We sell cameras for video calls and online teaching, and want a pan-tilt tracking webcam with a folding monitor clip. People who present on their feet walk out of a fixed camera's picture; this one has to follow them.

1. Volume: 200,000 a year.
2. Picture and sound: 4K video with autofocus, and stereo sound. The camera's own movement must not be heard in the recording.
3. Tracking: at least 140° to either side, 30° up and 70° down, at 120°/s.
4. Size, clip folded and facing forward: no more than 55 mm wide, 55 mm deep and 72 mm high. Mass: no more than 110 g.
5. Connection: one USB-C lead for power and video, 5 V. It may draw 3 W on an ordinary port, and more only where the port offers 1.5 A.
6. Monitors: it hangs on top edges from 6 to 25 mm thick, covers no more than 5 mm of the screen's front, and doesn't mark the monitor.
7. Desk and tripod: it also stands on a desk. It fits a 1/4-20 UNC tripod screw to ISO 1222, tightened to 0.5 N m, and works upright, sideways or upside down.
8. Handling: people push the camera down onto the monitor by its head. It must take 30 N downward anywhere on the head without damage.
9. Surroundings: homes, offices and classrooms from 10 to 35 °C, with ordinary dust, running all working day.

---

**What moves, and what pushes on it**

The tracking load is small. The moving part, arm and head, is estimated at 46 g. Taken as if it all sat 20 mm from the pan axis, reaching 120°/s in 0.1 s needs 0.046 × 0.02² × 21 = 0.4 mN m. The user's hand is the large load: 30 N on a head that hangs beside its bearings. Joints and bearings are sized by the hand, motors by tracking.

**One arm, because a fork makes the base too wide**

The head is 28.6 mm wide, 28 high and 27.6 deep. It hangs on a single arm, and head and arm together span 41.7 mm over a 39.9 mm turntable. A fork would hold the head at both ends, but a second post of 7.8 mm with a 0.4 mm gap needs a turntable of about 48 mm. With the same 4.2 mm of base on each side, the base grows to about 57 mm, over the 55 allowed.

The lens axis sits 6 mm to the left of the pan axis to make room for the arm. The head's corners sweep a radius of 19.3 mm. The tilt axis is 21.8 mm above the turntable, so they pass it by 2.5 mm.

**Motors without gears**

A small geared motor would give ample torque, but its backlash shows as a jump in the picture, and the microphones sit only 21 mm from the pan axis. Each axis therefore has a brushless outer-rotor motor that turns the joint directly.

At 0.255 A and 11 mN m/A it gives 2.8 mN m, seven times the acceleration load, and heats its winding by 0.255² × 12.5 = 0.8 W. Peak current is 0.33 A, or 3.6 mN m. A steel counterweight brings the head's balance close to the tilt axis, so the tilt motor hardly works to hold still. Both axes use the same motor.

**Bearings that take the hand**

Each motor carries its joint on two 6 × 10 × 3 mm ball bearings, 6 mm apart, preloaded by a slotted nut. With 30 N at the middle of the head, the nearer tilt bearing sees 30 × 21.3 / 6 = 107 N. At the head's far edge it sees 30 × 35.6 / 6 = 178 N, against a static rating of 218 N.

The hollow stainless shaft, 6 mm outside and 4.4 mm inside, then bends with 30 × 29.6 = 888 N mm, or about 59 MPa, against a yield point of about 205 MPa. A sideways push is harder on the pan pair: it reaches its rating at 218 × 6 / 35.2 = 37 N at the height of the tilt axis.

**Leads through the shafts**

Travel is limited, so slip rings would add noise and length for nothing. The leads run through the shafts instead. The 4.4 mm bore is set by the camera's plug, which needs 3.7 mm when it passes beside the other lead. A comb in the arm holds both leads, so one joint's twist doesn't reach the other, and clips under the boards keep the twist off the plugs.

Two Hall sensors read each magnet's rim from the stator side, which leaves the bore free. Their signal repeats every 60°, so each axis finds its zero by running gently to a stop at power-up. The stops stand at ±150° in pan and ±90° in tilt.

**A clip that is also the foot**

A separate bracket would add height or get lost. The clip is a 4 mm leaf that folds into the underside of the base. Two bought friction hinges of 50 mN m each hold it at any angle up to 80°, where its tip leaves room for a monitor 28.8 mm thick. A lip hooks 4.05 mm over the screen's front.

The tripod thread sits in the leaf. In the base it would start 4.4 mm up, and a 4.5 mm tripod screw would hardly reach it. Tightening to 0.5 N m pulls with about 0.5 / (0.2 × 0.00635) = 390 N. The brass insert's flange spreads that over 25 mm², or 16 MPa, where the leaf's plastic bears over 100 MPa.

On a tripod the camera hangs on the hinges. Held sideways, 0.9 N at no more than 40 mm makes 36 mN m against their 100.

**Heat without vents**

Vents would let dust in and a fan would be heard. The processor's 1.2 W crosses a 7 mm square pad, squeezed to 1 mm, into an aluminium chassis: 1.2 × 0.001 / (3 × 49e-6) = 8 K. Three fins on the chassis pass it to the shell through gap filler. In the head, a bent aluminium plate does the same for the camera.

**Materials and processes at 200,000 a year**

- **Shells and covers** are moulded in PC-ABS. The base shell needs slides for its microphone holes and USB window.
- **Arm and leaf** carry load in thin sections, so they are moulded in PBT with 30% glass.
- **The chassis** has posts below and fins above, which suits die casting in A380 with draft on every post.
- **Heat plate, shield can and microphone spring** come from progressive dies.
- **Shafts, motor seats and tripod insert** are turned, since they are round, with close fits or threads.
- **Bought parts** include bearings, magnets, wound stators, hinges, camera module and connectors.

**Assembly and service**

The microphones go into the base shell first, then the chassis with the pan stator. The tilt stator goes into the arm, and the head slides into its bearings and takes its nut. The camera's plug then passes through the shaft. The pan rotor is screwed under the turntable, and the whole gimbal is lowered into the base.

The main board enters nose down so that its USB socket finds the window, then swings up onto its posts. The gimbal board, bottom cover and clip follow. The leaf's rubber face covers the hinge blades, so it is stuck on last.

For service, four screws open the base. The taped covers on head and arm lift when warmed, and the shaft nuts come off with a tube spanner.

**Check against the brief**

1. Volume: met in the choice of processes; not costed.
2. Picture and sound: a 48 MP autofocus module and two microphones are fitted. 4K needs only 8.3 MP, but whether it passes USB 2.0 well enough when compressed isn't shown yet and needs a trial. Drive noise is to be tested.
3. Tracking: the joints' travel is met, since the stops lie beyond it on both axes. The view downward is missed: the tilt axis lies 26.7 mm above the lower edge of the base's front bevel and 22.3 mm behind it, so past about 50° the middle of the picture falls on the camera's own base, and past about 45° when it is panned over a corner. For 70° the axis must lie 26.7 / tan 70° = 9.7 mm behind that edge, 12.6 mm further forward, or 16 mm to clear the corners too. Head and tilt motor, well over a third of the moving 46 g, go with it, so the balance leaves the 2.5 mm that sideways use allows under 7. A counterweight behind the pan axis must bring it back, and whether the 110 − 91.4 = 18.6 g left for it are enough has to be worked out: would the buyer accept 45° instead? Speed is met for inertia; drag from bearings and twisting leads is to be tested.
4. Size and mass: met, at 48.4 × 46.4 × 64.1 mm and 91.4 g, against 55 × 55 × 72 mm and 110 g.
5. Power: met at 3 W by current limits, which leave 0.16 A for the drives on an ordinary port. The socket's 16 contacts carry USB 2.0 only, and such a port need give no more than 0.5 A, less than the 0.6 A drawn. The limit there must drop to 0.5 A; as heat in a winding grows with the square of its torque, the 0.06 A then left cuts the 1.9 mN m that 0.16 A gives each drive to about 1.9 × √(0.06 / 0.16) = 1.2 mN m. That is three times the acceleration load; whether it also covers drag is to be tested.
6. Monitors: thickness (28.8 mm for the 25 asked) and the 5 mm limit (4.05 mm) are met. Rubber meets the screen's front, top edge and back. On a thick monitor the plastic behind the top pad is only 0.15 mm clear and can touch when the camera is pressed down, so marking is to be tested.
7. Desk and tripod: standing on a desk is met, with a foot that reaches 14 mm or more from the pan axis to the front, rear and sides: with all 46 g of moving parts 20 mm out, the balance lies about 46 × 20 / 91.4 = 10 mm out. Thread and hinge torque are met. Sideways, the pan motor must also hold the gimbal: with the 1.2 mN m that the 0.5 A limit under 5 leaves each drive on an ordinary port, its balance must lie within about 2.5 mm of the pan axis. That is to be tested, as is the hinges' hold while the tripod screw is tightened.
8. Handling: missed on a monitor, where the clip gives way before 30 N. The bearings and the shaft's tube hold 30 N at the head's edge; the shaft's 1 mm mounting disc, the arm's post, the tilt stops and the moulded walls round the screws are to be tested. On a 6 mm monitor the hinges slip and the camera rocks back at about 10 N on the middle of the head, and at less toward its rear. Whether a push that goes on to the clip's stop does damage is to be tested; stiffer hinges would make the clip harder to open. Still, 30 N at the middle, 9.9 mm behind such a monitor's back, makes 297 mN m against the hinges' 100. With the head panned until its far corner, √(20.3² + 13.8²) = 24.5 mm from the pan axis, points to the rear, it makes 30 × 34.4 = 1032 mN m. Hinges that strong would be too stiff to open, so the clip needs a catch that locks the leaf against the monitor. How it locks at any thickness from 6 to 25 mm, fits a 4 mm leaf and lets go by hand has to be worked out. The leaf's tip, some 20 mm down the monitor's back, then presses with about 50 N; whether lip and screen bear that is to be tested.
9. Surroundings: to be tested. With 3 W over about 0.01 m² at 10 W/m²K, the surface runs some 30 K above the room, so about 65 °C in a room at 35 °C, which is hot to the touch. The firmware must therefore read a temperature sensor on the main board and one on the camera board, neither of them in the model yet, and cut the power, picture rate first, to keep the shell's hottest spot under 60 °C, which a hand can touch briefly without a burn. In a room at 35 °C that leaves 25 K, or at most 25 × 0.01 × 10 = 2.5 W of the 3 W, or of the 1.02 × 5 = 5.1 W that it can draw on a port of 1.5 A. Which sensor readings match 60 °C on the shell, and what the cut costs in picture rate, is to be tested. The model below has none of the changes named under 3, 5 and 8, and can't be released until the clip has its catch, the sensors and the 0.5 A limit are in, and either the tilt axis is moved and the pan balanced again, or the buyer has accepted 45°. Gaps of 0.4 to 0.5 mm at the joints keep out coarse dust only; what finer dust does to the motors, and how long the leads bear all-day twisting, needs a life test.

Two further trade-offs remain. There is no brake, so the head goes limp when unplugged. A blocked motor would overheat the closed base, so the controller switches it off after 5 s.

design.py (build123d, millimetres) builds the pieces and their assembly, and ends with product, the parts list, where each made piece names the folder of its shop programs. Its other words: bodies: what moves as one, the first standing still; joins: how the copies of a body hold; joints: a tree, each at 0 in the pose drawn; holds_by: the pair that keeps a setting, or hand, or load; lifted: off the floor for this move; stops: copies that meet at the end of a range; cables: drawn only; order: each copy with the way it comes from, and how far; show: about six seconds of the product at work; in_place: wound, tied or threaded where it sits; yearly: how many are made in a year; spec: the ratings, loads, sizes and flows of such a product; turn: leaves its place by turning; drives: what moves each axis; tools: tool points with their payload. Part 1 of 3:

FILE: design.py
"""Pan-tilt tracking webcam with a folding monitor clip: two direct-drive gimbal motors, moulded shells."""

import functools
import math

from build123d import *


ADD, CUT, KEEP = Mode.ADD, Mode.SUBTRACT, Mode.INTERSECT
FAR = 40  # beyond every piece
DRAFT = 1.0
TAPE = 0.1  # die-cut adhesive tape under a cover

# ---------------------------------------------------------------- screws: thread, length, head diameter, head height
ROTOR_TAPPING, SMALL_TAPPING, CAMERA_TAPPING = [(1.4, length, 2.5, 0.5) for length in (3.5, 4, 8)]
LARGE_TAPPING = (1.7, 5, 3.0, 0.6)
SHORT_SCREW, MID_SCREW, LONG_SCREW = [(1.6, length, 2.8, 0.5) for length in (2.5, 3.5, 6)]  # M1.6
THREAD_D, THREAD_PITCH, TAP_DRILL, TAP_ROOM, CLEAR_D = 1.6, 0.35, 1.25, 1.1, 1.8
SMALL_PILOT, SMALL_CLEAR, SMALL_BOSS = 1.15, 1.6, 3.0
LARGE_PILOT, LARGE_CLEAR, LARGE_BOSS = 1.4, 2.0, 3.5

# ---------------------------------------------------------------- base shell
BASE = (24.2, 23.15, 90, 13)  # at the rim: half width, half depth, radius of the sides, radius of the corners
BASE_DRAFT, ROOM_DRAFT, BASE_WALL = 2.0, 1.2, 1.8
LIP_Z, RIM_Z, BEVEL_Z, BASE_TOP = 0.2, 4.4, 23.4, 25.2
LIP_Y, LIP_ROUND, NOTCH_ROUND, BEVEL_ROUND = -16.9, 1.5, 1.6, 0.6
TOP_R, OPENING_R = 21.0, 20.45
CEILING_Z = (22.5, 23.8)
CORNER_AT = [(i * 16.8, j * 16.1) for i in (-1, 1) for j in (-1, 1)]  # bosses for the adapter plate
MIC_X, MIC_Z, MIC_HOLE = 10.5, 11.8, 1.2
MIC_SEAT_Y, MIC_STOP_X = -20.2, 6.6
USB_SHELL, USB_MOUTH, USB_LENGTH = (8.94, 3.16), (8.34, 2.56), 7.3  # USB Type-C receptacle
USB_Y, USB_PLAY = 22.75, 0.15
USB_LEG_AT, USB_LEG, USB_SLOT = [(i * 5.6, y) for i in (-1, 1) for y in (15, 19)], (0.3, 1.0), (0.6, 1.4)  # its four legs pass through the board

# ---------------------------------------------------------------- gimbal motor, along its axis from the rotor's mounting face
HUB_D, HUB_Z, DISC_D, DISC_T = 8.6, -0.6, 15.4, 1.0
CUP_D, CUP_H, CUP_T, CUP_ROUND, CUP_HOLE, HEAD_HOLE = 21, 4.9, 0.5, 1.0, 6.95, 2.8
ROTOR_SCREW_R, SEAT_SCREW_R, SEAT_CLOCK = 6.0, 7.4, 60
MAGNET_BORE, MAGNET_Z = 18, (DISC_T + CUP_T + CUP_ROUND, DISC_T + CUP_H)
BEARING, INNER_RING_D, OUTER_RING_BORE = (6, 10, 3), 6.9, 9  # MR106ZZ, static rating 218 N
BEARING_Z = (1.8, 7.8)
BEARING_END = BEARING_Z[1] + BEARING[2]
NUT_THREAD, NUT_D, NUT_T, NUT_SLOT = (6, 0.5), 8, 2, (1, 0.8)  # slotted round nut M6 x 0.5
SHAFT_D, SHAFT_BORE, SHAFT_END, SHAFT_CHAMFER, MOUTH_ROUND = 5.99, 4.4, BEARING_END + NUT_T, 0.3, (0.8, 0.3)
THREAD_END = BEARING_END - 1.5 * NUT_THREAD[1]
SEAT_BORE, TUBE_D, STEP_D, FLANGE_D, PILOT_D, SEAT_FLAT = 10.02, 11.4, 12.6, 17.8, 11.4, 5.9
FLANGE_Z, MOTOR_H, PILOT_H, SEAT_CHAMFER = 7.7, 10, 1.3, 0.2
SPACER_D, SPACER_BORE = 9.95, OUTER_RING_BORE
STACK_Z, STATOR_D, YOKE_D, SHOE_T, TOOTH_W, TEETH = (2.8, 5.6), 17.6, 12.9, 0.5, 1.4, 9
COIL_R, COIL_T = (6.5, 8.1), 1.0
PIN_R, PIN_ANGLE, PHASE_PIN_D, PHASE_HOLE = 7.5, 20, 0.5, 0.7
GLUE = 0.04  # play of a bonded round seat
MOUNT_T, LEAD_IN = 1.4, 0.3  # the wall that a stator seat is screwed to
HALL_T, HALL_TAIL, HALL_PLAY = 0.8, (11.9, 4.2), 0.05
HALL_Z, HALL_SOCKET_X = FLANGE_Z - HALL_T, 10

# ---------------------------------------------------------------- arm
TILT_Z = 50.1
TABLE_R, TABLE_TOP, TABLE_CROWN_R, TABLE_DRAFT, TABLE_ROUND = 19.95, 28.3, 400, 0.6, 0.35
TABLE_WALL, TABLE_UNDER, SKIRT_Z = 1.25, 26.6, 20.2
POST_X, POST_HALF, POST_ROOT, POST_DRAFT, POST_BEVEL, POST_BLEND = 12.1, 9.4, 3.8, 1.5, 0.7, 0.5
DRUM_R, DRUM_END_R, DRUM_END, DRUM_BEVEL = 12.9, 12.6, 21.4, 0.7
DRUM_BORE_R, DRUM_STEP, CHAMBER_R = 12.0, (11.4, 14.4), 10.1
CAP_R, CAP_T, SEAM = 11.3, 1.0, 0.08
CHANNEL_Z, CHANNEL_HALF, GROOVE_HALF, GROOVE_TOP = 30.8, 7.8, 5.5, 42.2  # cable way in the post
DOOR_T, DOOR_Z = 1.1, (29.4, 42.3)
DOOR_X = POST_X + DOOR_T + TAPE
LEAD_D, COMB_AT, COMB_HALF = 1.2, (16.9, 1.15, 32), 2.8  # where the two leads are held in the post
PAN_FACE, TILT_FACE = 24.2, 6.0  # the rotors' mounting faces
WEB_X = TILT_FACE + MOTOR_H
RIB_T, SPOKE_ANGLES, LOWER_SCREW_R, TIP_ROOM = 0.9, (60, 180, 300), 15.2, 0.5
LOWER_T, LOWER_LIP = 1.2, 1.2
PAN_RANGE, TILT_RANGE, CLIP_RANGE = 150, 90, 80  # to the stops
STOP_R, LUG_D, LUG_H, STOP_D, STOP_TOP = 17, 3.2, 2.7, 2.6, 17.8  # pan stop
TILT_LUG_R, TILT_LUG_HALF, TILT_LUG_END = (10.85, 11.7), 20, 14  # tilt stop

# ---------------------------------------------------------------- head: x to the right, y up, z toward the subject, from where lens axis and tilt axis meet
LENS_X = -6.0
HEAD = (14.3, 14.0, 75, 8.2)
FACE_Z, HEAD_BEVEL, COLLAR_GAP, COLLAR_BLEND, COLLAR_SEAM = 13.8, 0.55, 0.4, 1.2, (0.12, 0.06)
DUST_LIP_R, DUST_LIP = 11.4, 0.6  # it closes the gap between collar and drum
RECESS, RING_PLAY, RING_BAND, RING_FLANGE = 1.0, 0.1, 0.6, 1.8
GLASS_T, SURROUND_T, FLANGE_T, REAR_T, SURROUND_BEVEL = 0.6, 1.0, 1.0, 1.0, 0.65
GLASS_Z, REAR_SEAT_Z = FACE_Z - GLASS_T - TAPE, REAR_T + TAPE - FACE_Z
SURROUND_Z = GLASS_Z - SURROUND_T
RING_Z = SURROUND_Z - FLANGE_T
FRONT_WALL, REAR_WALL, CORE_DRAFT = 1.9, 2.15, 0.6
BULKHEAD_Z, BOSS_Z = (3.6, 4.8), 7.2
SIDE_X, COLLAR_BORE_R, COLLAR_STEP, WRAP_R, WRAP_Z = (9.2, 10.5), 10.85, (10.2, 13.3), 11.6, -8.5
KEYHOLE_Z = (-1.2, 1.9)  # the opening for the camera's plug, and the end of the slot that grips its lead
GROOVED_R, FLUTED_R, APERTURE_R = 10.25, 6.0, 3.2
GROOVED_DROP, FLUTED_DROP, GROOVES, GROOVE_DEPTH = 0.9, 1.3, 14, 0.09
FLUTES, FLUTE_R, FLUTE_DEPTH, FLUTE_SWIRL = 40, 0.45, 0.16, 16
LAND_Z = 10.0
LAMP_AT, LAMP_D = (-8.9, 8.55), 1.0
GUIDE_D, GUIDE_END, LAMP_WELL = 2.0, 4.9, 2.6
LED_AT = (LAMP_AT[0] + 0.2, LAMP_AT[1] - 0.2)  # the lamp's two dies and their well keep in from the board's corner
CAMERA_W, CAMERA_TOP, CAMERA_MOUTH = 12, 9.3, 8
MODULE_SOCKET_X, MODULE_SOCKET, TAIL_T = -8.8, (2.4, 6.8, 0.8), 0.3  # the module's flexible tail plugs in beside it
BARREL_D, BARREL_TOP, LENS_D = 5.2, 11.0, 2.6
GASKET = (12.6, CAMERA_MOUTH + 0.4, 1.0)  # it lies on the can alone and leaves the focusing barrel free
CAMERA_BOARD_T, CAMERA_BOARD_INSET, CAMERA_BOARD_RIGHT, CAMERA_SOCKET_X = 0.8, 2.5, 8.9, 4.9
CAMERA_BOARD_Z = BULKHEAD_Z[0] - CAMERA_BOARD_T
CAMERA_SCREW_AT, HEAT_SCREW_AT = [(-8, -7.8), (6.6, 8.4)], [(-3, -8.6), (-3, 8.6)]
PAD_W, PAD_T, PAD_GAP = 7, 1.3, 1.0  # thermal pads
FILLER_HALF, FILLER_END = 5.5, -5  # gap filler round the heat plate
HEAT_T, HEAT_BEND, HEAT_HALF, HEAT_EAR = 0.8, 1.0, 6, 2.2
HEAT_LEFT, HEAT_RIGHT, HEAT_BACK, HEAT_TAB = -11.3, 3.0, -12.0, 1.0
HEAT_Z = CAMERA_BOARD_Z - PAD_GAP
WEIGHT_D, WEIGHT_H, WEIGHT_X = 10, 4.2, -3

# ---------------------------------------------------------------- inside the base
PLATE_TOP = PAN_FACE - MOTOR_H
PLATE_Z = PLATE_TOP - MOUNT_T
PLATE_INSET, PLATE_FRONT, PLATE_EAR, PLATE_POST, CAST_DRAFT = 2.25, -16.6, (13.6, -18.2), 3.6, 3.0
PLATE_WINDOW = (-19.4, -14.2, -3.9, 3)  # for the pan motor's lead
FIN_T, FIN_HALF, FIN_TOP, FIN_INSET = 1.1, 9, 18.4, 3.0
FINS = [Rot(0, 0, turn) * Pos(wall, 0, 0) for turn, wall in ((0, BASE[0]), (90, BASE[1]), (180, BASE[0]))]  # from the middle of each wall
BOARD_Z, BOARD_T, BOARD_HALF, BOARD_FRONT, BOARD_INSET = 9.9, 1.0, 16.6, -15.4, 2.6
BOARD_TOP, USB_Z = BOARD_Z + BOARD_T, BOARD_Z + BOARD_T / 2
BOARD_SLOT = (0.65, 6.7, 4.2)  # cable slot under the pan shaft: centre, length, width
STACK_AT, REAR_AT = [(-14, -12.6), (14, -12.6)], [(-12.5, 14.5), (12.5, 14.5)]
STACK_H, STANDOFF_D, GIMBAL_T, GIMBAL_REAR, GIMBAL_NOTCH, GIMBAL_BAY = 1.5, 3, 0.8, -4.2, (-12.2, -9.8), (1.8, -5.7)
GIMBAL_Z = BOARD_Z - STACK_H - GIMBAL_T
CHIP_AT, CHIP_W, CHIP_H = (0, -9.7), 9, 0.9
CAN_SIZE, CAN_H, CAN_T, CAN_BEND, CAN_VENT, CAN_ARCH = (21, 10.6), 1.25, 0.2, 0.2, 1.5, (4.6, 0.3)
COAX_SOCKET_AT, SOUND_SOCKET_AT, STACK_SOCKET_AT = (0, 10.1), (9.6, -8.2), (-9.5, -12.4)
PAN_SOCKET_AT, TILT_SOCKET_AT = (-10.2, -8.2), (0, -12.2)
COAX_CLIP_AT, TILT_CLIP_AT, CLIP_LENGTH, CLIP_T, CLIP_Z = (0, 5.2), (0, -7.3), 1.2, 0.15, 0.9  # clips that take the pan's twist off the plugs
MIC_BOARD_Y, MIC_BOARD_T, MIC_BOARD_HALF, MIC_BOARD_Z, MIC_SOCKET_AT = -18.6, 0.8, 12.9, (6.6, 15.0), (4.1, -2.6)
BOOT_D, BOOT_T, BOOT_BORE, MESH_T = 4.4, 0.9, 1.4, 0.1
SPRING_AT, SPRING_PEG_X, SPRING_PEG_D, SPRING_Z, SPRING_T = (0, -10.9), 3.0, 1.2, 15.2, 0.25
SPRING_HALF, SPRING_FINGER, SPRING_BEND, SPRING_ANGLES, SPRING_LEGS = 4.6, 1.8, 1.5, (65, 55), (5.7, 1.4, 0.5)
COVER_T, COVER_PLAY, COVER_WALL, COVER_POST_Z, COVER_HEAD_Z = 1.4, 0.1, 1.2, 7.9, 5.1
COVER_AT = [(i * 19.2, j * 9) for i in (-1, 1) for j in (-1, 1)]
COVER_RIB_X, COVER_RIB_Y, COVER_RIB_TOP = (6.1, 9.1, 15.2), (-2.5, 20), 9.2
SOCKET_DEPTH, SOCKET_H, TONGUE, PLUG_GRIP, PLUG_TIGHT = 3.0, 1.3, 1.4, 0.8, 0.03  # end on, a plug with its lead needs a bore of 3.5, or 3.7 beside the other lead
MOTOR_WAY, SOUND_WAY, COAX_WAY, STACK_WAY, MODULE_WAY = (8, 0.6), (4, 0.6), (20, 0.4), (12, 0.6), (24, 0.4)  # ways and pitch of the connectors

# ---------------------------------------------------------------- clip
HINGE_Y, HINGE_Z = 20.9, 2.2
LEAF_TOP, LEAF_INSET, LEAF_ROUND, LEAF_TIP, TIP_ROUND = 4.2, 0.15, 2.4, -15.7, (2.0, 1.0)
SCOOP_Y, SCOOP_Z, SCOOP_DEPTH = -3.6, 2.2, 0.65
GRIP_T, GRIP_INSET, GRIP_REAR, GRIP_NOSE_Z, GRIP_PROUD = 0.8, 1.3, 18.2, 1.5, 0.3
LEAF_FLOOR, LEAF_HEAD_Z = 1.5, 0.9
FOOT_T, FOOT_INSET, FOOT_Y = 0.4, 3.2, (-14.3, 14.8)
LIP_PAD_T, LIP_PAD_HALF, LIP_PAD_END, LIP_PAD_FACE, LIP_PAD_PROUD = 0.6, 17, -9.4, -15.9, 0.15
TRIPOD_Y, TRIPOD_D, TRIPOD_PITCH = 0, 6.35, 1.27  # 1/4-20 UNC, ISO 1222
INSERT_D, INSERT_FLANGE, INSERT_CHAMFER = 8, (9.8, 0.8), 0.25
TRIPOD_RELIEF = (6.5, 5.5)  # room for the tripod screw's tip
KNUCKLE_D, PIN_D, BARREL_X, DOG_W, HUB_END = 3.6, 2, (3.0, 7.5), 0.8, 10.5
FLAG_Z, FLAG_X, FLAG_Y, FLAG_SCREW_AT = (5.0, 6.0), 8.4, (11.8, 20.6), [(6.1, 13.8), (6.1, 17.3)]
BLADE_Z, BLADE_END, BLADE_SCREW_AT = (1.8, 3.4), 7, [(9, 9), (9, 12.5)]

# ---------------------------------------------------------------- frames
LENS = Location(Plane((LENS_X, 0, TILT_Z), (1, 0, 0), (0, -1, 0)))
PAN_TAIL = 165  # where the pan motor's socket points
PAN = Rot(0, 0, PAN_TAIL) * Location(Plane((0, 0, PAN_FACE), (1, 0, 0), (0, 0, -1)))
TILT = Location(Plane((TILT_FACE, 0, TILT_Z), (0, 0, -1), (1, 0, 0)))
MIC = Location(Plane((0, MIC_BOARD_Y, MIC_Z), (1, 0, 0), (0, -1, 0)))
TILT_AXIS = Plane((0, 0, TILT_Z), (0, 1, 0), (1, 0, 0))
PAN_CLOCK, TILT_CLOCK = PAN_TAIL - SPOKE_ANGLES[1], 30  # where each rotor's screws begin
FLIP = Rot(180, 0, 0)


# ================================================================ sketches and features that many pieces use
def tan(degrees):
    return math.tan(math.radians(degrees))


def polar(r, degrees):
    return r * math.cos(math.radians(degrees)), r * math.sin(math.radians(degrees))


def bolt_circle(r, start=0):
    return [polar(r, start + 120 * k) for k in range(3)]


def both_sides(points):
    return [(side * x, y) for side in (-1, 1) for x, y in points]


def pillow_arcs(size, inset=0.0):
    """A square with bowed sides and round corners, as eight tangent arcs of three points."""
    a, b, side, corner = (v - inset for v in size)
    c1, c2 = Vector(a - side, 0), Vector(0, b - side)
    along = (c2 - c1).normalized()
    centre = (c1 + c2) / 2 + Vector(-along.Y, along.X) * math.sqrt((side - corner) ** 2 - (c2 - c1).length ** 2 / 4)
    s, t = (centre + (centre - c).normalized() * corner for c in (c1, c2))
    k = centre + ((s + t) / 2 - centre).normalized() * corner
    half = [(Vector(s.X, -s.Y), Vector(a, 0), s), (s, k, t), (t, Vector(0, b), Vector(-t.X, t.Y)), [Vector(-p.X, p.Y) for p in (t, k, s)]]
    return half + [[-p for p in arc] for arc in half]


def pillow(size, inset=0.0, z=0.0):
    return Pos(0, 0, z) * Face(Wire([Edge.make_three_point_arc(*arc) for arc in pillow_arcs(size, inset)]))


def matching_circle(size, r, z):
    """A circle in eight arcs that face those of a pillow, to loft between the two."""
    return Pos(0, 0, z) * Face(Wire([Edge.make_three_point_arc(*(p.normalized() * r for p in arc)) for arc in pillow_arcs(size)]))


def polygon(points, plane=Plane.XY):
    """A face through (u, v) or (u, v, corner radius)."""
    face = Face(Wire.make_polygon([p[:2] for p in points]))
    for p in points:
        if len(p) == 3:
            face = face.fillet_2d(p[2], [min(face.vertices(), key=lambda v: math.dist((v.X, v.Y), p[:2]))])
    return plane * face


def oblong(x0, x1, y0, y1, r=0.0, plane=Plane.XY):
    return polygon([(x, y, r) if r else (x, y) for x, y in ((x0, y0), (x1, y0), (x1, y1), (x0, y1))], plane)


def sector(r0, r1, start, end, plane=Plane.XY):
    inner, outer = ([polar(r, a) for a in (start, (start + end) / 2, end)] for r in (r0, r1))
    edges = [Edge.make_three_point_arc(*outer), Edge.make_line(outer[2], inner[2]), Edge.make_three_point_arc(*inner[::-1]), Edge.make_line(inner[0], outer[0])]
    return plane * Face(Wire(edges))


def level(z):
    return Plane.XY.offset(z)


def block(x0, x1, y0, y1, z0, z1, mode=ADD):
    with Locations(((x0 + x1) / 2, (y0 + y1) / 2, (z0 + z1) / 2)):
        Box(abs(x1 - x0), abs(y1 - y0), abs(z1 - z0), mode=mode)


def pegs(points, d, root, tip, draft=0.0, mode=ADD, plane=Plane.XY):
    """Round bosses or holes from root to tip along the plane's normal: d across at the tip, wider at the root by the draft."""
    wide = d / 2 + abs(tip - root) * tan(draft)
    for x, y in points:
        at = Plane(plane.from_local_coords((x, y, root)), plane.x_dir, plane.z_dir * math.copysign(1, tip - root))
        add(Solid.make_cone(wide, d / 2, abs(tip - root), at) if draft else Solid.make_cylinder(d / 2, abs(tip - root), at), mode=mode)


def holes(points, d, z0, z1, plane=Plane.XY):
    pegs(points, d, z0, z1, mode=CUT, plane=plane)


def rib(x0, x1, y0, y1, root, tip, r=0.0, draft=DRAFT, mode=ADD, plane=Plane.XY):
    """A drafted rib or pocket, with the given sizes at its tip."""
    g = abs(tip - root) * tan(draft)
    loft([oblong(x0 - g, x1 + g, y0 - g, y1 + g, r and r + g, plane.offset(root)), oblong(x0, x1, y0, y1, r, plane.offset(tip))], ruled=True, mode=mode)


def slab(size, inset, z0, z1, draft=0.0, mode=ADD):
    """A pillow from z0 to z1 that narrows by the draft."""
    if draft:
        loft([pillow(size, inset, z0), pillow(size, inset + abs(z1 - z0) * tan(draft), z1)], ruled=True, mode=mode)
    else:
        extrude(pillow(size, inset, z0), z1 - z0, dir=(0, 0, 1), mode=mode)


def across(points, half, mode=ADD):
    """A side profile (y, z), drawn out to both sides."""
    extrude(polygon(points, Plane.YZ.offset(-half)), 2 * half, dir=(1, 0, 0), mode=mode)


def turned(points, mode=ADD):
    """A profile (radius, z), revolved about z."""
    revolve(polygon(points, Plane.XZ), Axis.Z, mode=mode)


def sleeve(d, bore, z0, z1, edge=0.0):
    """The profile of a ring with chamfered edges."""
    r0, r1 = bore / 2, d / 2
    if not edge:
        return [(r0, z0), (r1, z0), (r1, z1), (r0, z1)]
    return [(r0 + edge, z0), (r1 - edge, z0), (r1, z0 + edge), (r1, z1 - edge), (r1 - edge, z1), (r0 + edge, z1), (r0, z1 - edge), (r0, z0 + edge)]


def strip(start, heading, t, legs, bends, r):
    """The side outline of a bent strip: its right face starts at start; bends to the left are positive, with inner radius r."""
    p, right, left = Vector(*start), [], []
    side = lambda a: Vector(*polar(1, a + 90))
    first = (p, p + side(heading) * t)
    for leg, bend in zip(legs, [*bends, 0]):
        q = p + Vector(*polar(leg, heading))
        right.append(Edge.make_line(p, q))
        left.append(Edge.make_line(p + side(heading) * t, q + side(heading) * t))
        p = q
        if bend:
            reach = r + t if bend > 0 else -r
            centre, angles = p + side(heading) * reach, (heading, heading + bend / 2, heading + bend)
            right.append(Edge.make_three_point_arc(*(centre - side(a) * reach for a in angles)))
            left.append(Edge.make_three_point_arc(*(centre - side(a) * (reach - t) for a in angles)))
            heading += bend
            p = centre - side(heading) * reach
    return Face(Wire([*right, *left, Edge.make_line(*first), Edge.make_line(p, p + side(heading) * t)]))


# ================================================================ base
def outer_inset(z):
    return (z - RIM_Z) * tan(BASE_DRAFT)


def inner_inset(z):
    return BASE_WALL + (z - RIM_Z) * tan(ROOM_DRAFT)


NOTCH = [(LIP_Y, -FAR), (FAR, -FAR), (FAR, RIM_Z), (LIP_Y, RIM_Z, NOTCH_ROUND)]  # where the leaf folds in


@functools.cache
def base_room(more=0.0):
    """The room inside the base shell; more reaches into its wall."""
    with BuildPart() as room:
        slab(BASE, inner_inset(-1) - more, -1, CEILING_Z[0] + more / 2, ROOM_DRAFT)
        loft([pillow(BASE, inner_inset(CEILING_Z[0] + more / 2) - more, CEILING_Z[0] + more / 2), matching_circle(BASE, OPENING_R - 0.2, CEILING_Z[1] + more / 2)], ruled=True)
    return room.part


def make_base_shell():
    board_front = MIC_BOARD_Y - MIC_BOARD_T
    with BuildPart() as fittings:
        # Corner bosses, joined to the wall
        for x, y in CORNER_AT:
            corner = Plane((x, y, 0), (x, y, 0), (0, 0, 1))
            rib(-LARGE_BOSS / 2, 5, -LARGE_BOSS / 2, LARGE_BOSS / 2, BASE_TOP, PLATE_TOP, 1.7, CORE_DRAFT, plane=corner)
        # Seats for the microphone boots, and the guides and stops of their board
        for side in (-1, 1):
            span = lambda a, b: sorted((side * a, side * b))
            rib(*span(MIC_X - 2.4, MIC_BOARD_HALF + 0.6), -25, MIC_SEAT_Y - 0.05, BASE_TOP, MIC_BOARD_Z[0], draft=CORE_DRAFT)
            rib(*span(MIC_STOP_X, MIC_STOP_X + RIB_T), -25, board_front - 0.06, BASE_TOP, MIC_BOARD_Z[0], draft=CORE_DRAFT)
            rib(*span(MIC_BOARD_HALF + 0.2, MIC_BOARD_HALF + 1.1), -25, MIC_BOARD_Y - 0.2, BASE_TOP, MIC_BOARD_Z[0], draft=CORE_DRAFT)
            rib(*span(MIC_X - RIB_T / 2, MIC_X + RIB_T / 2), -25, board_front + 0.6, BASE_TOP, MIC_BOARD_Z[1] + 0.05, draft=CORE_DRAFT)
        add(base_room(0.5), mode=KEEP)
    with BuildPart() as shell:
        slab(BASE, outer_inset(LIP_Z), LIP_Z, BEVEL_Z, BASE_DRAFT)
        loft([pillow(BASE, outer_inset(BEVEL_Z), BEVEL_Z), matching_circle(BASE, TOP_R, BASE_TOP)], ruled=True)
        fillet(shell.edges().filter_by_position(Axis.Z, BEVEL_Z - 0.01, BEVEL_Z + 0.01), BEVEL_ROUND)
        fillet(shell.edges().group_by(Axis.Z)[0], LIP_ROUND)
        across(NOTCH, FAR, CUT)
        add(base_room(), mode=CUT)
        add(fittings.part)
        holes([(0, 0)], 2 * OPENING_R, CEILING_Z[0] - 1, FAR)
        pegs(CORNER_AT, LARGE_PILOT - 0.15, PLATE_TOP, CEILING_Z[0] + 0.2, CORE_DRAFT, CUT)
        add(mic_ports(), mode=CUT)
        add(usb_window(), mode=CUT)
    return shell.part


def mic_ports(out=25):
    with BuildPart() as ports:
        pegs([(-MIC_X, MIC_Z), (MIC_X, MIC_Z)], MIC_HOLE, -MIC_SEAT_Y - 0.3, out, plane=Plane.XZ)
    return ports.part


def usb_window(out=25):
    with BuildPart() as window:
        with BuildSketch(Plane.XZ.offset(-out)):
            with Locations((0, USB_Z)):
                SlotOverall(USB_SHELL[0] + 2 * USB_PLAY, USB_SHELL[1] + 2 * USB_PLAY)
        extrude(amount=out - (BASE[1] - inner_inset(USB_Z) - 0.4))
    return window.part


def stop_posts():
    """The two posts that the lower cover's lug meets at the ends of the pan."""
    apart = 2 * math.degrees(math.asin((STOP_D + LUG_D + 0.15) / 4 / STOP_R))
    return [polar(STOP_R, side * (PAN_RANGE + apart)) for side in (-1, 1)]


def pan_seat_screws():
    return bolt_circle(SEAT_SCREW_R, PAN_TAIL - SEAT_CLOCK)


def fin(plane=Plane.XY, mode=ADD):
    rib(-FIN_INSET - FIN_T, -FIN_INSET, -FIN_HALF, FIN_HALF, PLATE_TOP, FIN_TOP, 0.5, CAST_DRAFT, mode, plane)


def make_fin_filler():
    """Fills the gap between a fin and the shell's wall; its origin is the middle of that wall at the rim's outside"""
    with BuildPart() as filler:
        block(-FIN_INSET - FIN_T / 2, 0, 0.5 - FIN_HALF, FIN_HALF - 0.5, PLATE_TOP, FIN_TOP)
        add(Pos(-BASE[0], 0, 0) * base_room(), mode=KEEP)
        fin(mode=CUT)
    return filler.part


def plate_taps():
    """The adapter plate's M1.6 holes: places, mouth, far end of the thread."""
    return [(COVER_AT, COVER_POST_Z, COVER_POST_Z + 4), (STACK_AT + REAR_AT, BOARD_TOP, PLATE_TOP), ([SPRING_AT], SPRING_Z, PLATE_Z)]


def plate_holes():
    """The adapter plate's plain holes: places, diameter."""
    return [(pan_seat_screws(), CLEAR_D), (CORNER_AT, LARGE_CLEAR)]


def make_adapter_plate(drilled=True):
    """Die-cast chassis and heat spreader: it carries the pan motor, the boards and the bottom cover"""
    x, y = SPRING_AT
    with BuildPart() as plate:
        slab(BASE, PLATE_INSET, PLATE_Z, PLATE_TOP)
        front = [(-FAR, -FAR), (FAR, -FAR), (FAR, PLATE_EAR[1]), (PLATE_EAR[0] + 1, PLATE_EAR[1], 1), (PLATE_EAR[0], PLATE_FRONT, 0.8)]
        extrude(polygon(front + [(-p[0], *p[1:]) for p in front[:1:-1]]), FAR, dir=(0, 0, 1), mode=CUT)
        pegs(COVER_AT, PLATE_POST, PLATE_Z, COVER_POST_Z, CAST_DRAFT)
        pegs(STACK_AT + REAR_AT, PLATE_POST, PLATE_Z, BOARD_TOP, CAST_DRAFT)
        pegs(stop_posts(), STOP_D, PLATE_TOP, STOP_TOP, CAST_DRAFT)
        rib(x - SPRING_HALF, x + SPRING_HALF, y - 1.7, y + 1.7, PLATE_TOP, SPRING_Z, 1.2, CAST_DRAFT)
        pegs([(x + SPRING_PEG_X, y)], SPRING_PEG_D, SPRING_Z, SPRING_Z + 0.6, CAST_DRAFT)
        for at in FINS:  # fins that hand the heat to the shell's walls, through gap filler
            fin(Plane(at))
        extrude(oblong(*PLATE_WINDOW, 1.2), FAR, dir=(0, 0, 1), mode=CUT)
        pegs([(0, 0)], PILOT_D + 0.1, PLATE_TOP, PLATE_Z, CAST_DRAFT, CUT)
        pegs([(0, 0)], PILOT_D + 0.1, PLATE_TOP, PLATE_TOP - LEAD_IN, 45, CUT)
        if drilled:
            for points, d in plate_holes():
                holes(points, d, PLATE_Z, PLATE_TOP)
            for points, mouth, end in plate_taps():
                holes(points, THREAD_D, mouth, end)
            holes(COVER_AT, TAP_DRILL, COVER_POST_Z, COVER_POST_Z + 4 + TAP_ROOM)
    return plate.part


LIP_WALL_Y = LIP_Y - 0.1  # the rear face of the cover's step
COVER_UNDER = [(LIP_WALL_Y - 0.07, LIP_Z), (LIP_WALL_Y, RIM_Z)]


@functools.cache
def cover_recesses():
    """What is sunk into the bottom cover from below"""
    with BuildPart() as sunk:
        block(-LIP_PAD_HALF - 0.1, LIP_PAD_HALF + 0.1, LIP_WALL_Y, LIP_PAD_END + 0.1, RIM_Z - 0.5, RIM_Z - LIP_PAD_PROUD + LIP_PAD_T)
        pegs([(0, TRIPOD_Y)], TRIPOD_RELIEF[0], RIM_Z - 0.5, TRIPOD_RELIEF[1], 25)
        pegs(COVER_AT, LONG_SCREW[2] + 0.3, RIM_Z - 0.5, COVER_HEAD_Z)
        for side in (-1, 1):
            block(side * (BARREL_X[0] - 0.15), side * (FLAG_X + 0.15), FLAG_Y[0] - 0.15, 25, RIM_Z - 0.5, FLAG_Z[1])
    return sunk.part


def make_bottom_cover():
    top, lip_floor, step = RIM_Z + COVER_T, LIP_Z + COVER_WALL, LIP_WALL_Y - COVER_WALL
    hump = FLAG_Z[1] + 1.1
    (flag_x, flag_front), (_, flag_rear) = FLAG_SCREW_AT
    with BuildPart() as cover:
        across([(-FAR, LIP_Z), *COVER_UNDER, (FAR, RIM_Z), (FAR, top), (step, top, 0.8), (step - 0.1, lip_floor, 0.5), (-FAR, lip_floor)], FAR)
        for side in (-1, 1):
            span = lambda a, b: sorted((side * a, side * b))
            # Ribs that stiffen the lip and carry the microphone board
            rib(*span(6, 6 + RIB_T), -20.6, step + 0.3, lip_floor - 0.1, MIC_BOARD_Z[0] - 0.05)
            # Roofs over the hinges' flags, with their screw bosses
            rib(*span(BARREL_X[0] - 1.2, FLAG_X + 1.2), FLAG_Y[0] - 1.2, 25, top - 0.1, hump, 0.8)
            rib(*span(flag_x - 1.5, flag_x + 1.5), flag_front - 1.5, flag_rear + 1.5, hump - 0.1, FLAG_Z[0] + SMALL_TAPPING[1] + 0.3, 1.45)
            # Ribs that lead the hinges' load forward between the cover's screws
            for x in COVER_RIB_X:
                rib(*span(x - RIB_T / 2, x + RIB_T / 2), *COVER_RIB_Y, top - 0.1, COVER_RIB_TOP)
        pegs(COVER_AT, 4.2, top - 0.1, COVER_POST_Z, DRAFT)
        pegs([(0, TRIPOD_Y)], TRIPOD_RELIEF[0] + 1.6, top - 0.1, TRIPOD_RELIEF[1] + 0.9, 30)
        slab(BASE, inner_inset(0) + COVER_PLAY, 0, BOARD_Z, ROOM_DRAFT, KEEP)
        add(cover_recesses(), mode=CUT)
        holes(COVER_AT, CLEAR_D, RIM_Z, BOARD_Z)
        holes(both_sides(FLAG_SCREW_AT), SMALL_PILOT, RIM_Z, BOARD_Z)
    return cover.part


def lip_pad_section():
    face, under, foot = LIP_PAD_FACE, RIM_Z - LIP_PAD_PROUD, LIP_Z + 0.3
    return [(LIP_WALL_Y - 0.06, foot), (face - 0.06, foot), (face, under), (LIP_PAD_END, under), (LIP_PAD_END, under + LIP_PAD_T), (LIP_WALL_Y, under + LIP_PAD_T)]


def make_lip_pad():
    """Rubber angle that lies on a monitor's bezel and top edge; it stands so proud that an edge of R0.3 clears the shell's notch."""
    with BuildPart() as pad:
        across(lip_pad_section(), LIP_PAD_HALF)
    return pad.part


def make_shield_can():
    """A lid with four folded walls, and a window through which the thermal pad reaches the plate"""
    (length, width), out = CAN_SIZE, CAN_BEND + CAN_T
    with BuildPart() as can:
        block(-length / 2 + out, length / 2 - out, -width / 2 + out, width / 2 - out, CAN_H - CAN_T, CAN_H)
        for turn, reach, start, end in can_walls():
            wall = strip((reach - 0.5, CAN_H - CAN_T), 0, CAN_T, (0.5, CAN_H - out), (-90,), CAN_BEND)
            extrude(Plane.XZ.rotated((0, 0, turn)).offset(start) * wall, end - start, dir=Plane.XZ.rotated((0, 0, turn)).z_dir)
        block(-CAN_ARCH[0], CAN_ARCH[0], -FAR, FAR, 0, CAN_ARCH[1], CUT)  # arches over the tracks
        holes(can_vents(), CAN_VENT, 0, CAN_H)
        extrude(can_window(), CAN_H, dir=(0, 0, 1), mode=CUT)
    return can.part


def can_walls():
    """Each wall's direction, the lid's reach that way, and its two ends; the end walls leave a gap for the strip's carrier."""
    a, b = (v / 2 - CAN_BEND - CAN_T for v in CAN_SIZE)
    return [(turn, b, 0.5 - a, a - 0.5) for turn in (90, 270)] + [(turn, a, *span) for turn in (0, 180) for span in ((0.5 - b, -1.3), (1.3, b - 0.5))]


def can_window():
    half = PAD_W / 2 + 0.4
    return oblong(-half, half, -half, half, 0.6)


def can_vents():
    return both_sides([(7.5, -2.5), (7.5, 2.5)])


def spring_outline(tip=-FAR):
    """The microphone spring's plan before bending: a root with two holes, and the finger."""
    return [(-SPRING_HALF, 1.6, 0.5), (-SPRING_HALF, -1.7, 0.5), (-SPRING_FINGER, -1.7, 0.3), (-SPRING_FINGER, tip), (SPRING_FINGER, tip), (SPRING_FINGER, -1.7, 0.3), (SPRING_HALF, -1.7, 0.5), (SPRING_HALF, 1.6, 0.5)]


def make_microphone_spring():
    """Its finger, drawn free, gives 0.35 and presses the microphone board onto its stops with 6 N"""
    with BuildPart() as spring:
        side = strip((2, SPRING_T), 180, SPRING_T, (SPRING_LEGS[0] + 2, *SPRING_LEGS[1:]), SPRING_ANGLES, SPRING_BEND)
        extrude(Plane.YZ * side, SPRING_HALF + 1, both=True)
        extrude(polygon(spring_outline()), FAR, both=True, mode=KEEP)
        holes([(0, 0)], CLEAR_D, -1, 1)
        holes([(SPRING_PEG_X, 0)], SPRING_PEG_D + 0.15, -1, 1)
    return spring.part


def make_microphone_boot():
    """Its bead seals the sound's way from the wall to the board"""
    r, bore, seat = BOOT_D / 2, BOOT_BORE / 2, BOOT_T * 0.6
    with BuildPart() as boot:
        turned([(bore, 0), (r, 0), (r, seat), (r - 0.4, seat), (r - 0.7, BOOT_T), (bore + 0.3, BOOT_T), (bore, seat)])
    return boot.part


def make_microphone_mesh():
    """Lets the sound through and keeps dust out of the port"""
    with BuildPart() as mesh:
        pegs([(0, 0)], BOOT_D, 0, MESH_T)
    return mesh.part


def make_thermal_pad():
    with BuildPart() as pad:
        extrude(oblong(-PAD_W / 2, PAD_W / 2, -PAD_W / 2, PAD_W / 2, 0.5), PAD_T)
    return pad.part


# ================================================================ clip
@functools.cache
def leaf_body():
    """The outside of the leaf and its grip pad together."""
    knuckle = LEAF_TOP - HINGE_Z
    with BuildPart() as scoop:
        across([(-FAR, SCOOP_Z), (SCOOP_Y, SCOOP_Z, 1.8), (SCOOP_Y, FAR), (-FAR, FAR)], FAR)
        loft([pillow(BASE, LEAF_INSET - SCOOP_DEPTH / 4 + 0.05, SCOOP_Z - 0.5), pillow(BASE, LEAF_INSET + SCOOP_DEPTH * 1.25, LEAF_TOP + 0.5)], ruled=True, mode=CUT)
        block(-FAR, FAR, -FAR, FAR, LEAF_TOP + 0.4, 2 * FAR, CUT)
    with BuildPart() as body:
        slab(BASE, LEAF_INSET, LIP_Z, LEAF_TOP + 0.2)
        fillet(body.edges().group_by(Axis.Z)[0], LEAF_ROUND)
        with BuildSketch(Plane.YZ):
            add(polygon([(LEAF_TIP, LIP_Z - 0.1, TIP_ROUND[1]), (HINGE_Y, LIP_Z - 0.1), (HINGE_Y, LEAF_TOP), (LEAF_TIP, LEAF_TOP, TIP_ROUND[0])]))
            with Locations((HINGE_Y, HINGE_Z)):
                Circle(knuckle)
        extrude(amount=FAR, both=True, mode=KEEP)
        add(scoop.part, mode=CUT)
    return body.part


GRIP_Z = LEAF_TOP - GRIP_T
GRIP_BED = [(-FAR, GRIP_NOSE_Z), (LEAF_TIP + GRIP_T, GRIP_NOSE_Z), (LEAF_TIP + GRIP_T, GRIP_Z, TIP_ROUND[0] - GRIP_T), (GRIP_REAR, GRIP_Z), (GRIP_REAR, FAR), (-FAR, FAR)]


@functools.cache
def grip_room(play=0.0):
    with BuildPart() as room:
        across(GRIP_BED, FAR)
        slab(BASE, GRIP_INSET - play, 0, RIM_Z + 1, mode=KEEP)
    return room.part


def foot_outline(play=0.0):
    with BuildSketch() as foot:
        add(pillow(BASE, FOOT_INSET - play))
        add(oblong(-FAR, FAR, FOOT_Y[0] - play, FOOT_Y[1] + play), mode=KEEP)
        fillet([v for v in foot.vertices() if abs(v.Y) > 14], 2 + play)
    return foot.sketch


def make_clip_leaf():
    blade_x = (BARREL_X[1] + HUB_END) / 2
    with BuildPart() as leaf:
        add(leaf_body())
        add(grip_room(SEAM), mode=CUT)
        # Round the tip the rim lies under the rubber, which alone touches the monitor
        nose, rim = LEAF_TIP + GRIP_PROUD, LEAF_TOP - GRIP_PROUD
        across([(-FAR, GRIP_NOSE_Z), (nose, GRIP_NOSE_Z), (nose, rim, TIP_ROUND[0] - GRIP_PROUD), (SCOOP_Y - 2, rim), (SCOOP_Y + 2, LEAF_TOP + GRIP_PROUD), (-FAR, FAR)], FAR, CUT)
        # Cored-out cells between ribs, under the grip pad
        with BuildSketch(level(LEAF_FLOOR)):
            add(pillow(BASE, GRIP_INSET + 1.0))
            add(oblong(-FAR, FAR, LEAF_TIP + 2.6, GRIP_REAR - 0.8), mode=KEEP)
            with Locations((0, TRIPOD_Y)):
                Circle(INSERT_FLANGE[0] / 2 + 1.2, mode=CUT)
                Rectangle(2 * FAR, RIB_T, mode=CUT)
                Rectangle(RIB_T, 2 * FAR, mode=CUT)
            for side in (-1, 1):
                with Locations((side * blade_x, 0)):
                    Rectangle(RIB_T, 2 * FAR, mode=CUT)
                add(oblong(*sorted((side * (blade_x - 2.6), side * (blade_x + 2.6))), BLADE_END - 1.2, FAR), mode=CUT)
        extrude(amount=LEAF_TOP, mode=CUT)
        # Room for the hinges and their screws
        for side in (-1, 1):
            block(side * (BARREL_X[0] - 0.2), side * (HUB_END + 0.2), HINGE_Y - KNUCKLE_D / 2 - 0.3, FAR, LIP_Z - 1, RIM_Z, CUT)
            block(side * (BARREL_X[1] - 0.1), side * (HUB_END + 0.1), BLADE_END - 0.1, FAR, BLADE_Z[0], RIM_Z, CUT)
        holes(both_sides(BLADE_SCREW_AT), CLEAR_D, 0, RIM_Z)
        holes(both_sides(BLADE_SCREW_AT), SHORT_SCREW[2] + 0.2, 0, LEAF_HEAD_Z)
        holes([(0, TRIPOD_Y)], INSERT_D, 0, RIM_Z)
        holes([(0, TRIPOD_Y)], INSERT_FLANGE[0], GRIP_Z - INSERT_FLANGE[1], RIM_Z)
        extrude(foot_outline(0.1), FOOT_T, dir=(0, 0, 1), mode=CUT)
    return leaf.part


def make_leaf_pad():
    """Rubber face of the leaf; it wraps round the tip, which presses on a monitor's back."""
    with BuildPart() as pad:
        add(leaf_body())
        add(grip_room(), mode=KEEP)
        holes([(0, TRIPOD_Y)], INSERT_D + 0.1, 0, RIM_Z)
    return pad.part


FOOT_HOLE = INSERT_D + 1


def make_foot_pad():
    with BuildPart() as pad:
        extrude(foot_outline(), FOOT_T, dir=(0, 0, 1))
        holes([(0, TRIPOD_Y)], FOOT_HOLE, 0, FOOT_T)
    return pad.part


INSERT_H = LEAF_TOP - LIP_Z
INSERT_FLANGE_Z = (GRIP_Z - INSERT_FLANGE[1] - LIP_Z, GRIP_Z - LIP_Z)


def make_tripod_insert():
    """Threaded 1/4-20 UNC right through, and moulded into the leaf; the flange takes the tripod screw's pull, and a knurl on the body its torque."""
    r, flange, c = INSERT_D / 2, INSERT_FLANGE[0] / 2, INSERT_CHAMFER
    low, high = INSERT_FLANGE_Z
    with BuildPart() as insert:
        turned([(TRIPOD_D / 2, 0), (r - c, 0), (r, c), (r, low), (flange, low), (flange, high), (r, high), (r, INSERT_H), (TRIPOD_D / 2, INSERT_H)])
    return insert.part


HINGE_AXIS = Plane((0, HINGE_Y, HINGE_Z), (0, 1, 0), (1, 0, 0))
DOG = (180, 300)  # the pin's stop dog, with the leaf folded

def make_right_hinge_band():
    """Fixed half of a friction hinge: the spring band, its stop dog and its flag"""
    x0, x1 = BARREL_X
    with BuildPart() as band:
        pegs([(0, 0)], KNUCKLE_D, x0, x1 - DOG_W, plane=HINGE_AXIS)
        extrude(sector(PIN_D / 2, KNUCKLE_D / 2, DOG[1] + CLIP_RANGE - 360, DOG[0] - 5, HINGE_AXIS.offset(x1 - DOG_W)), DOG_W, dir=(1, 0, 0))
        block(x0, x1 - DOG_W, FLAG_Y[1] - 1.2, FLAG_Y[1], HINGE_Z, FLAG_Z[1])
        block(x0, FLAG_X, *FLAG_Y, *FLAG_Z)
        holes([(0, 0)], PIN_D, x0, x1, HINGE_AXIS)
        holes(FLAG_SCREW_AT, SMALL_CLEAR, *FLAG_Z)
    return band.part


def make_right_hinge_pin():
    """Moving half: the hardened pin, its hub, stop dog and tapped blade"""
    x0, x1 = BARREL_X
    with BuildPart() as pin:
        pegs([(0, 0)], KNUCKLE_D, x1, HUB_END, plane=HINGE_AXIS)
        extrude(sector(PIN_D / 4, KNUCKLE_D / 2 - 0.05, *DOG, HINGE_AXIS.offset(x1 - DOG_W)), DOG_W, dir=(1, 0, 0))
        pegs([(0, 0)], PIN_D, x0, x1, plane=HINGE_AXIS)
        block(x1, HUB_END, BLADE_END, HINGE_Y, *BLADE_Z)
        holes(BLADE_SCREW_AT, THREAD_D, *BLADE_Z)
    return pin.part


def make_left_hinge_band():
    return mirror(make_right_hinge_band(), Plane.YZ)


def make_left_hinge_pin():
    return mirror(make_right_hinge_pin(), Plane.YZ)


# ================================================================ gimbal motor, the same in both joints
def cup_profile():
    r = CUP_D / 2
    return [(0, 0), (r, 0, CUP_ROUND + CUP_T), (r, CUP_H), (r - CUP_T, CUP_H), (r - CUP_T, CUP_T, CUP_ROUND), (0, CUP_T)]


def make_rotor_cup():
    """Carries only the magnet: the rotor screws' heads pass through its floor."""
    with BuildPart() as cup:
        turned(cup_profile())
        holes([(0, 0)], CUP_HOLE, 0, CUP_T)
        holes(bolt_circle(ROTOR_SCREW_R), HEAD_HOLE, 0, CUP_T)
    return cup.part


def make_motor_shaft():
    """Hollow for the leads, with both mouths rounded. The link is screwed to its disc and centred by its hub; its end is threaded M6 x 0.5."""
    r, bore, hub, disc, shoulder, c = SHAFT_D / 2, SHAFT_BORE / 2, HUB_D / 2, DISC_D / 2, INNER_RING_D / 2, SHAFT_CHAMFER
    with BuildPart() as shaft:
        turned([(bore, HUB_Z, MOUTH_ROUND[0]), (hub - LEAD_IN, HUB_Z), (hub, HUB_Z + LEAD_IN), (hub, 0), (disc, 0), (disc, DISC_T), (shoulder, DISC_T), (shoulder, BEARING_Z[0]),
                (r, BEARING_Z[0]), (r, SHAFT_END - c), (r - c, SHAFT_END), (bore, SHAFT_END, MOUTH_ROUND[1])])
        holes(bolt_circle(ROTOR_SCREW_R), SMALL_CLEAR, 0, DISC_T)
    return shaft.part


def make_rotor_magnet():
    with BuildPart() as magnet:
        turned(sleeve(CUP_D - 2 * CUP_T - GLUE, MAGNET_BORE, *MAGNET_Z))
    return magnet.part


def make_motor_seat():
    """Holds both bearings in one bore, against a lip; stator and Hall board sit on its steps, and its flat keys the board."""
    bore, tube, step, flange, pilot, c = SEAT_BORE / 2, TUBE_D / 2, STEP_D / 2, FLANGE_D / 2, PILOT_D / 2, SEAT_CHAMFER
    z0, end = BEARING_Z[0], MOTOR_H + PILOT_H
    with BuildPart() as seat:
        turned([(bore + c, z0), (tube - c, z0), (tube, z0 + c), (tube, STACK_Z[1]), (step, STACK_Z[1]), (step, FLANGE_Z), (flange, FLANGE_Z), (flange, MOTOR_H), (pilot, MOTOR_H),
                (pilot, end - c), (pilot - c, end), (OUTER_RING_BORE / 2, end), (OUTER_RING_BORE / 2, BEARING_END), (bore, BEARING_END), (bore, z0 + c)])
        block(SEAT_FLAT, FAR, -FAR, FAR, z0, end, CUT)
        holes(bolt_circle(SEAT_SCREW_R, SEAT_CLOCK), THREAD_D, FLANGE_Z, MOTOR_H)
    return seat.part


SPACER_H = BEARING_Z[1] - BEARING_Z[0] - BEARING[2]


def make_bearing_spacer():
    with BuildPart() as spacer:
        turned(sleeve(SPACER_D, SPACER_BORE, 0, SPACER_H))
    return spacer.part


def make_shaft_nut():
    """Preloads the bearings through the inner ring, and is locked with low-strength compound; its slots stand clear of the wall, for a tube spanner."""
    width, depth = NUT_SLOT
    with BuildPart() as nut:
        turned(sleeve(NUT_D, NUT_THREAD[0], 0, NUT_T, 0.1))
        block(-NUT_D, NUT_D, -width / 2, width / 2, NUT_T - depth, NUT_T, CUT)
    return nut.part


def make_bearing_inner():
    with BuildPart() as ring:
        turned(sleeve(INNER_RING_D, BEARING[0], 0, BEARING[2], 0.05))
    return ring.part


def make_bearing_outer():
    """The outer ring, with its shields set back from the faces."""
    with BuildPart() as ring:
        turned(sleeve(BEARING[1], OUTER_RING_BORE, 0, BEARING[2], 0.05))
        turned(sleeve(OUTER_RING_BORE + 0.1, INNER_RING_D + 0.06, 0.15, BEARING[2] - 0.15))
    return ring.part


def make_stator_core():
    pitch = 360 / TEETH
    with BuildPart() as core:
        with BuildSketch(level(STACK_Z[0])):
            Circle(YOKE_D / 2)
            with PolarLocations(0, TEETH):
                add(oblong(0, STATOR_D / 2 - SHOE_T / 2, -TOOTH_W / 2, TOOTH_W / 2))
                add(sector(STATOR_D / 2 - SHOE_T, STATOR_D / 2, 4 - pitch / 2, pitch / 2 - 4))
            Circle((TUBE_D + GLUE) / 2, mode=CUT)
        extrude(amount=STACK_Z[1] - STACK_Z[0])
        chamfer([e for e in core.edges().filter_by(GeomType.CIRCLE) if e.radius < STEP_D / 2], 0.2)
    return core.part


def phase_pins():
    return [polar(PIN_R, k * PIN_ANGLE) for k in (-1, 0, 1)]


def make_stator_winding():
    """Nine coils, the wires that link them, and three phase pins, which pass through the Hall board and clock the stator to it."""
    low, high = STACK_Z
    with BuildPart() as coil:
        start = Plane.YZ.offset(COIL_R[0])
        extrude(oblong(-TOOTH_W / 2 - COIL_T, TOOTH_W / 2 + COIL_T, low - COIL_T, high + COIL_T, COIL_T, start), COIL_R[1] - COIL_R[0], dir=(1, 0, 0))
        block(0, FAR, -TOOTH_W / 2, TOOTH_W / 2, low, high, CUT)
    with BuildPart() as winding:
        with PolarLocations(0, TEETH):
            add(coil.part)
        turned(sleeve(2 * PIN_R + 0.8, 2 * COIL_R[0] + 0.4, high + 0.2, high + 0.5))
        pegs(phase_pins(), PHASE_PIN_D, high + 0.3, FLANGE_Z + 0.6)
    return winding.part


# ================================================================ arm
def table_r(z):
    return TABLE_R + (TABLE_TOP - z) * tan(TABLE_DRAFT)


def table_cone(inset, z0, z1, mode=ADD):
    """The turntable's wall, which runs on as the outer face of the post."""
    with Locations(Rot(0, 0, 180)):
        add(Solid.make_cone(table_r(z0) - inset, table_r(z1) - inset, z1 - z0, level(z0)), mode=mode)


def about_tilt(points, mode=ADD):
    """A profile (radius, x), revolved about the tilt axis."""
    revolve(polygon([(x, TILT_Z + r) for r, x in points], Plane.XZ), Axis((0, 0, TILT_Z), (1, 0, 0)), mode=mode)


@functools.cache
def arm_body():
    """The outside of turntable, post and drum."""
    with BuildPart() as body:
        with BuildSketch(Plane.YZ):
            with Locations((0, TABLE_TOP - TABLE_CROWN_R)):
                Circle(TABLE_CROWN_R)
            add(oblong(-25, 25, SKIRT_Z, FAR), mode=KEEP)
        extrude(amount=25, both=True)
        narrow = POST_HALF - (24 - POST_X) * tan(POST_DRAFT)
        extrude(polygon([(POST_X, -POST_HALF), (24, -narrow), (24, narrow), (POST_X, POST_HALF)], level(TABLE_UNDER)), TILT_Z - TABLE_UNDER, dir=(0, 0, 1))
        fillet([e for e in body.edges() if abs(e.center().Z - TABLE_TOP) < 0.5 and narrow < abs(e.center().Y) < POST_HALF], POST_ROOT)
        table_cone(0, SKIRT_Z - 1, TILT_Z + 1, KEEP)
        wall = body.faces().filter_by(GeomType.CONE)
        fillet([e for f in wall for e in f.edges() if TABLE_UNDER < e.center().Z < TILT_Z - 1], TABLE_ROUND)
        about_tilt([(0, POST_X), (0, DRUM_END), (DRUM_END_R - DRUM_BEVEL, DRUM_END), (DRUM_END_R, DRUM_END - DRUM_BEVEL), (DRUM_R, POST_X)])
        # The blend at the foot of the post's inner face follows the turntable's crown
        reach = math.degrees((POST_HALF + POST_ROOT / 3) / TABLE_CROWN_R)
        crown = Axis((0, 0, TABLE_TOP - TABLE_CROWN_R), (1, 0, 0))
        blend = polygon([(POST_X, TABLE_TOP, POST_BLEND), (POST_X, TABLE_TOP + POST_BLEND + 0.01), (POST_X + 0.3, TABLE_TOP - 0.3), (POST_X - POST_BLEND - 0.01, TABLE_TOP - 0.3), (POST_X - POST_BLEND - 0.01, TABLE_TOP)], Plane.XZ)
        revolve(blend.rotate(crown, -reach), crown, 2 * reach)
    return body.part
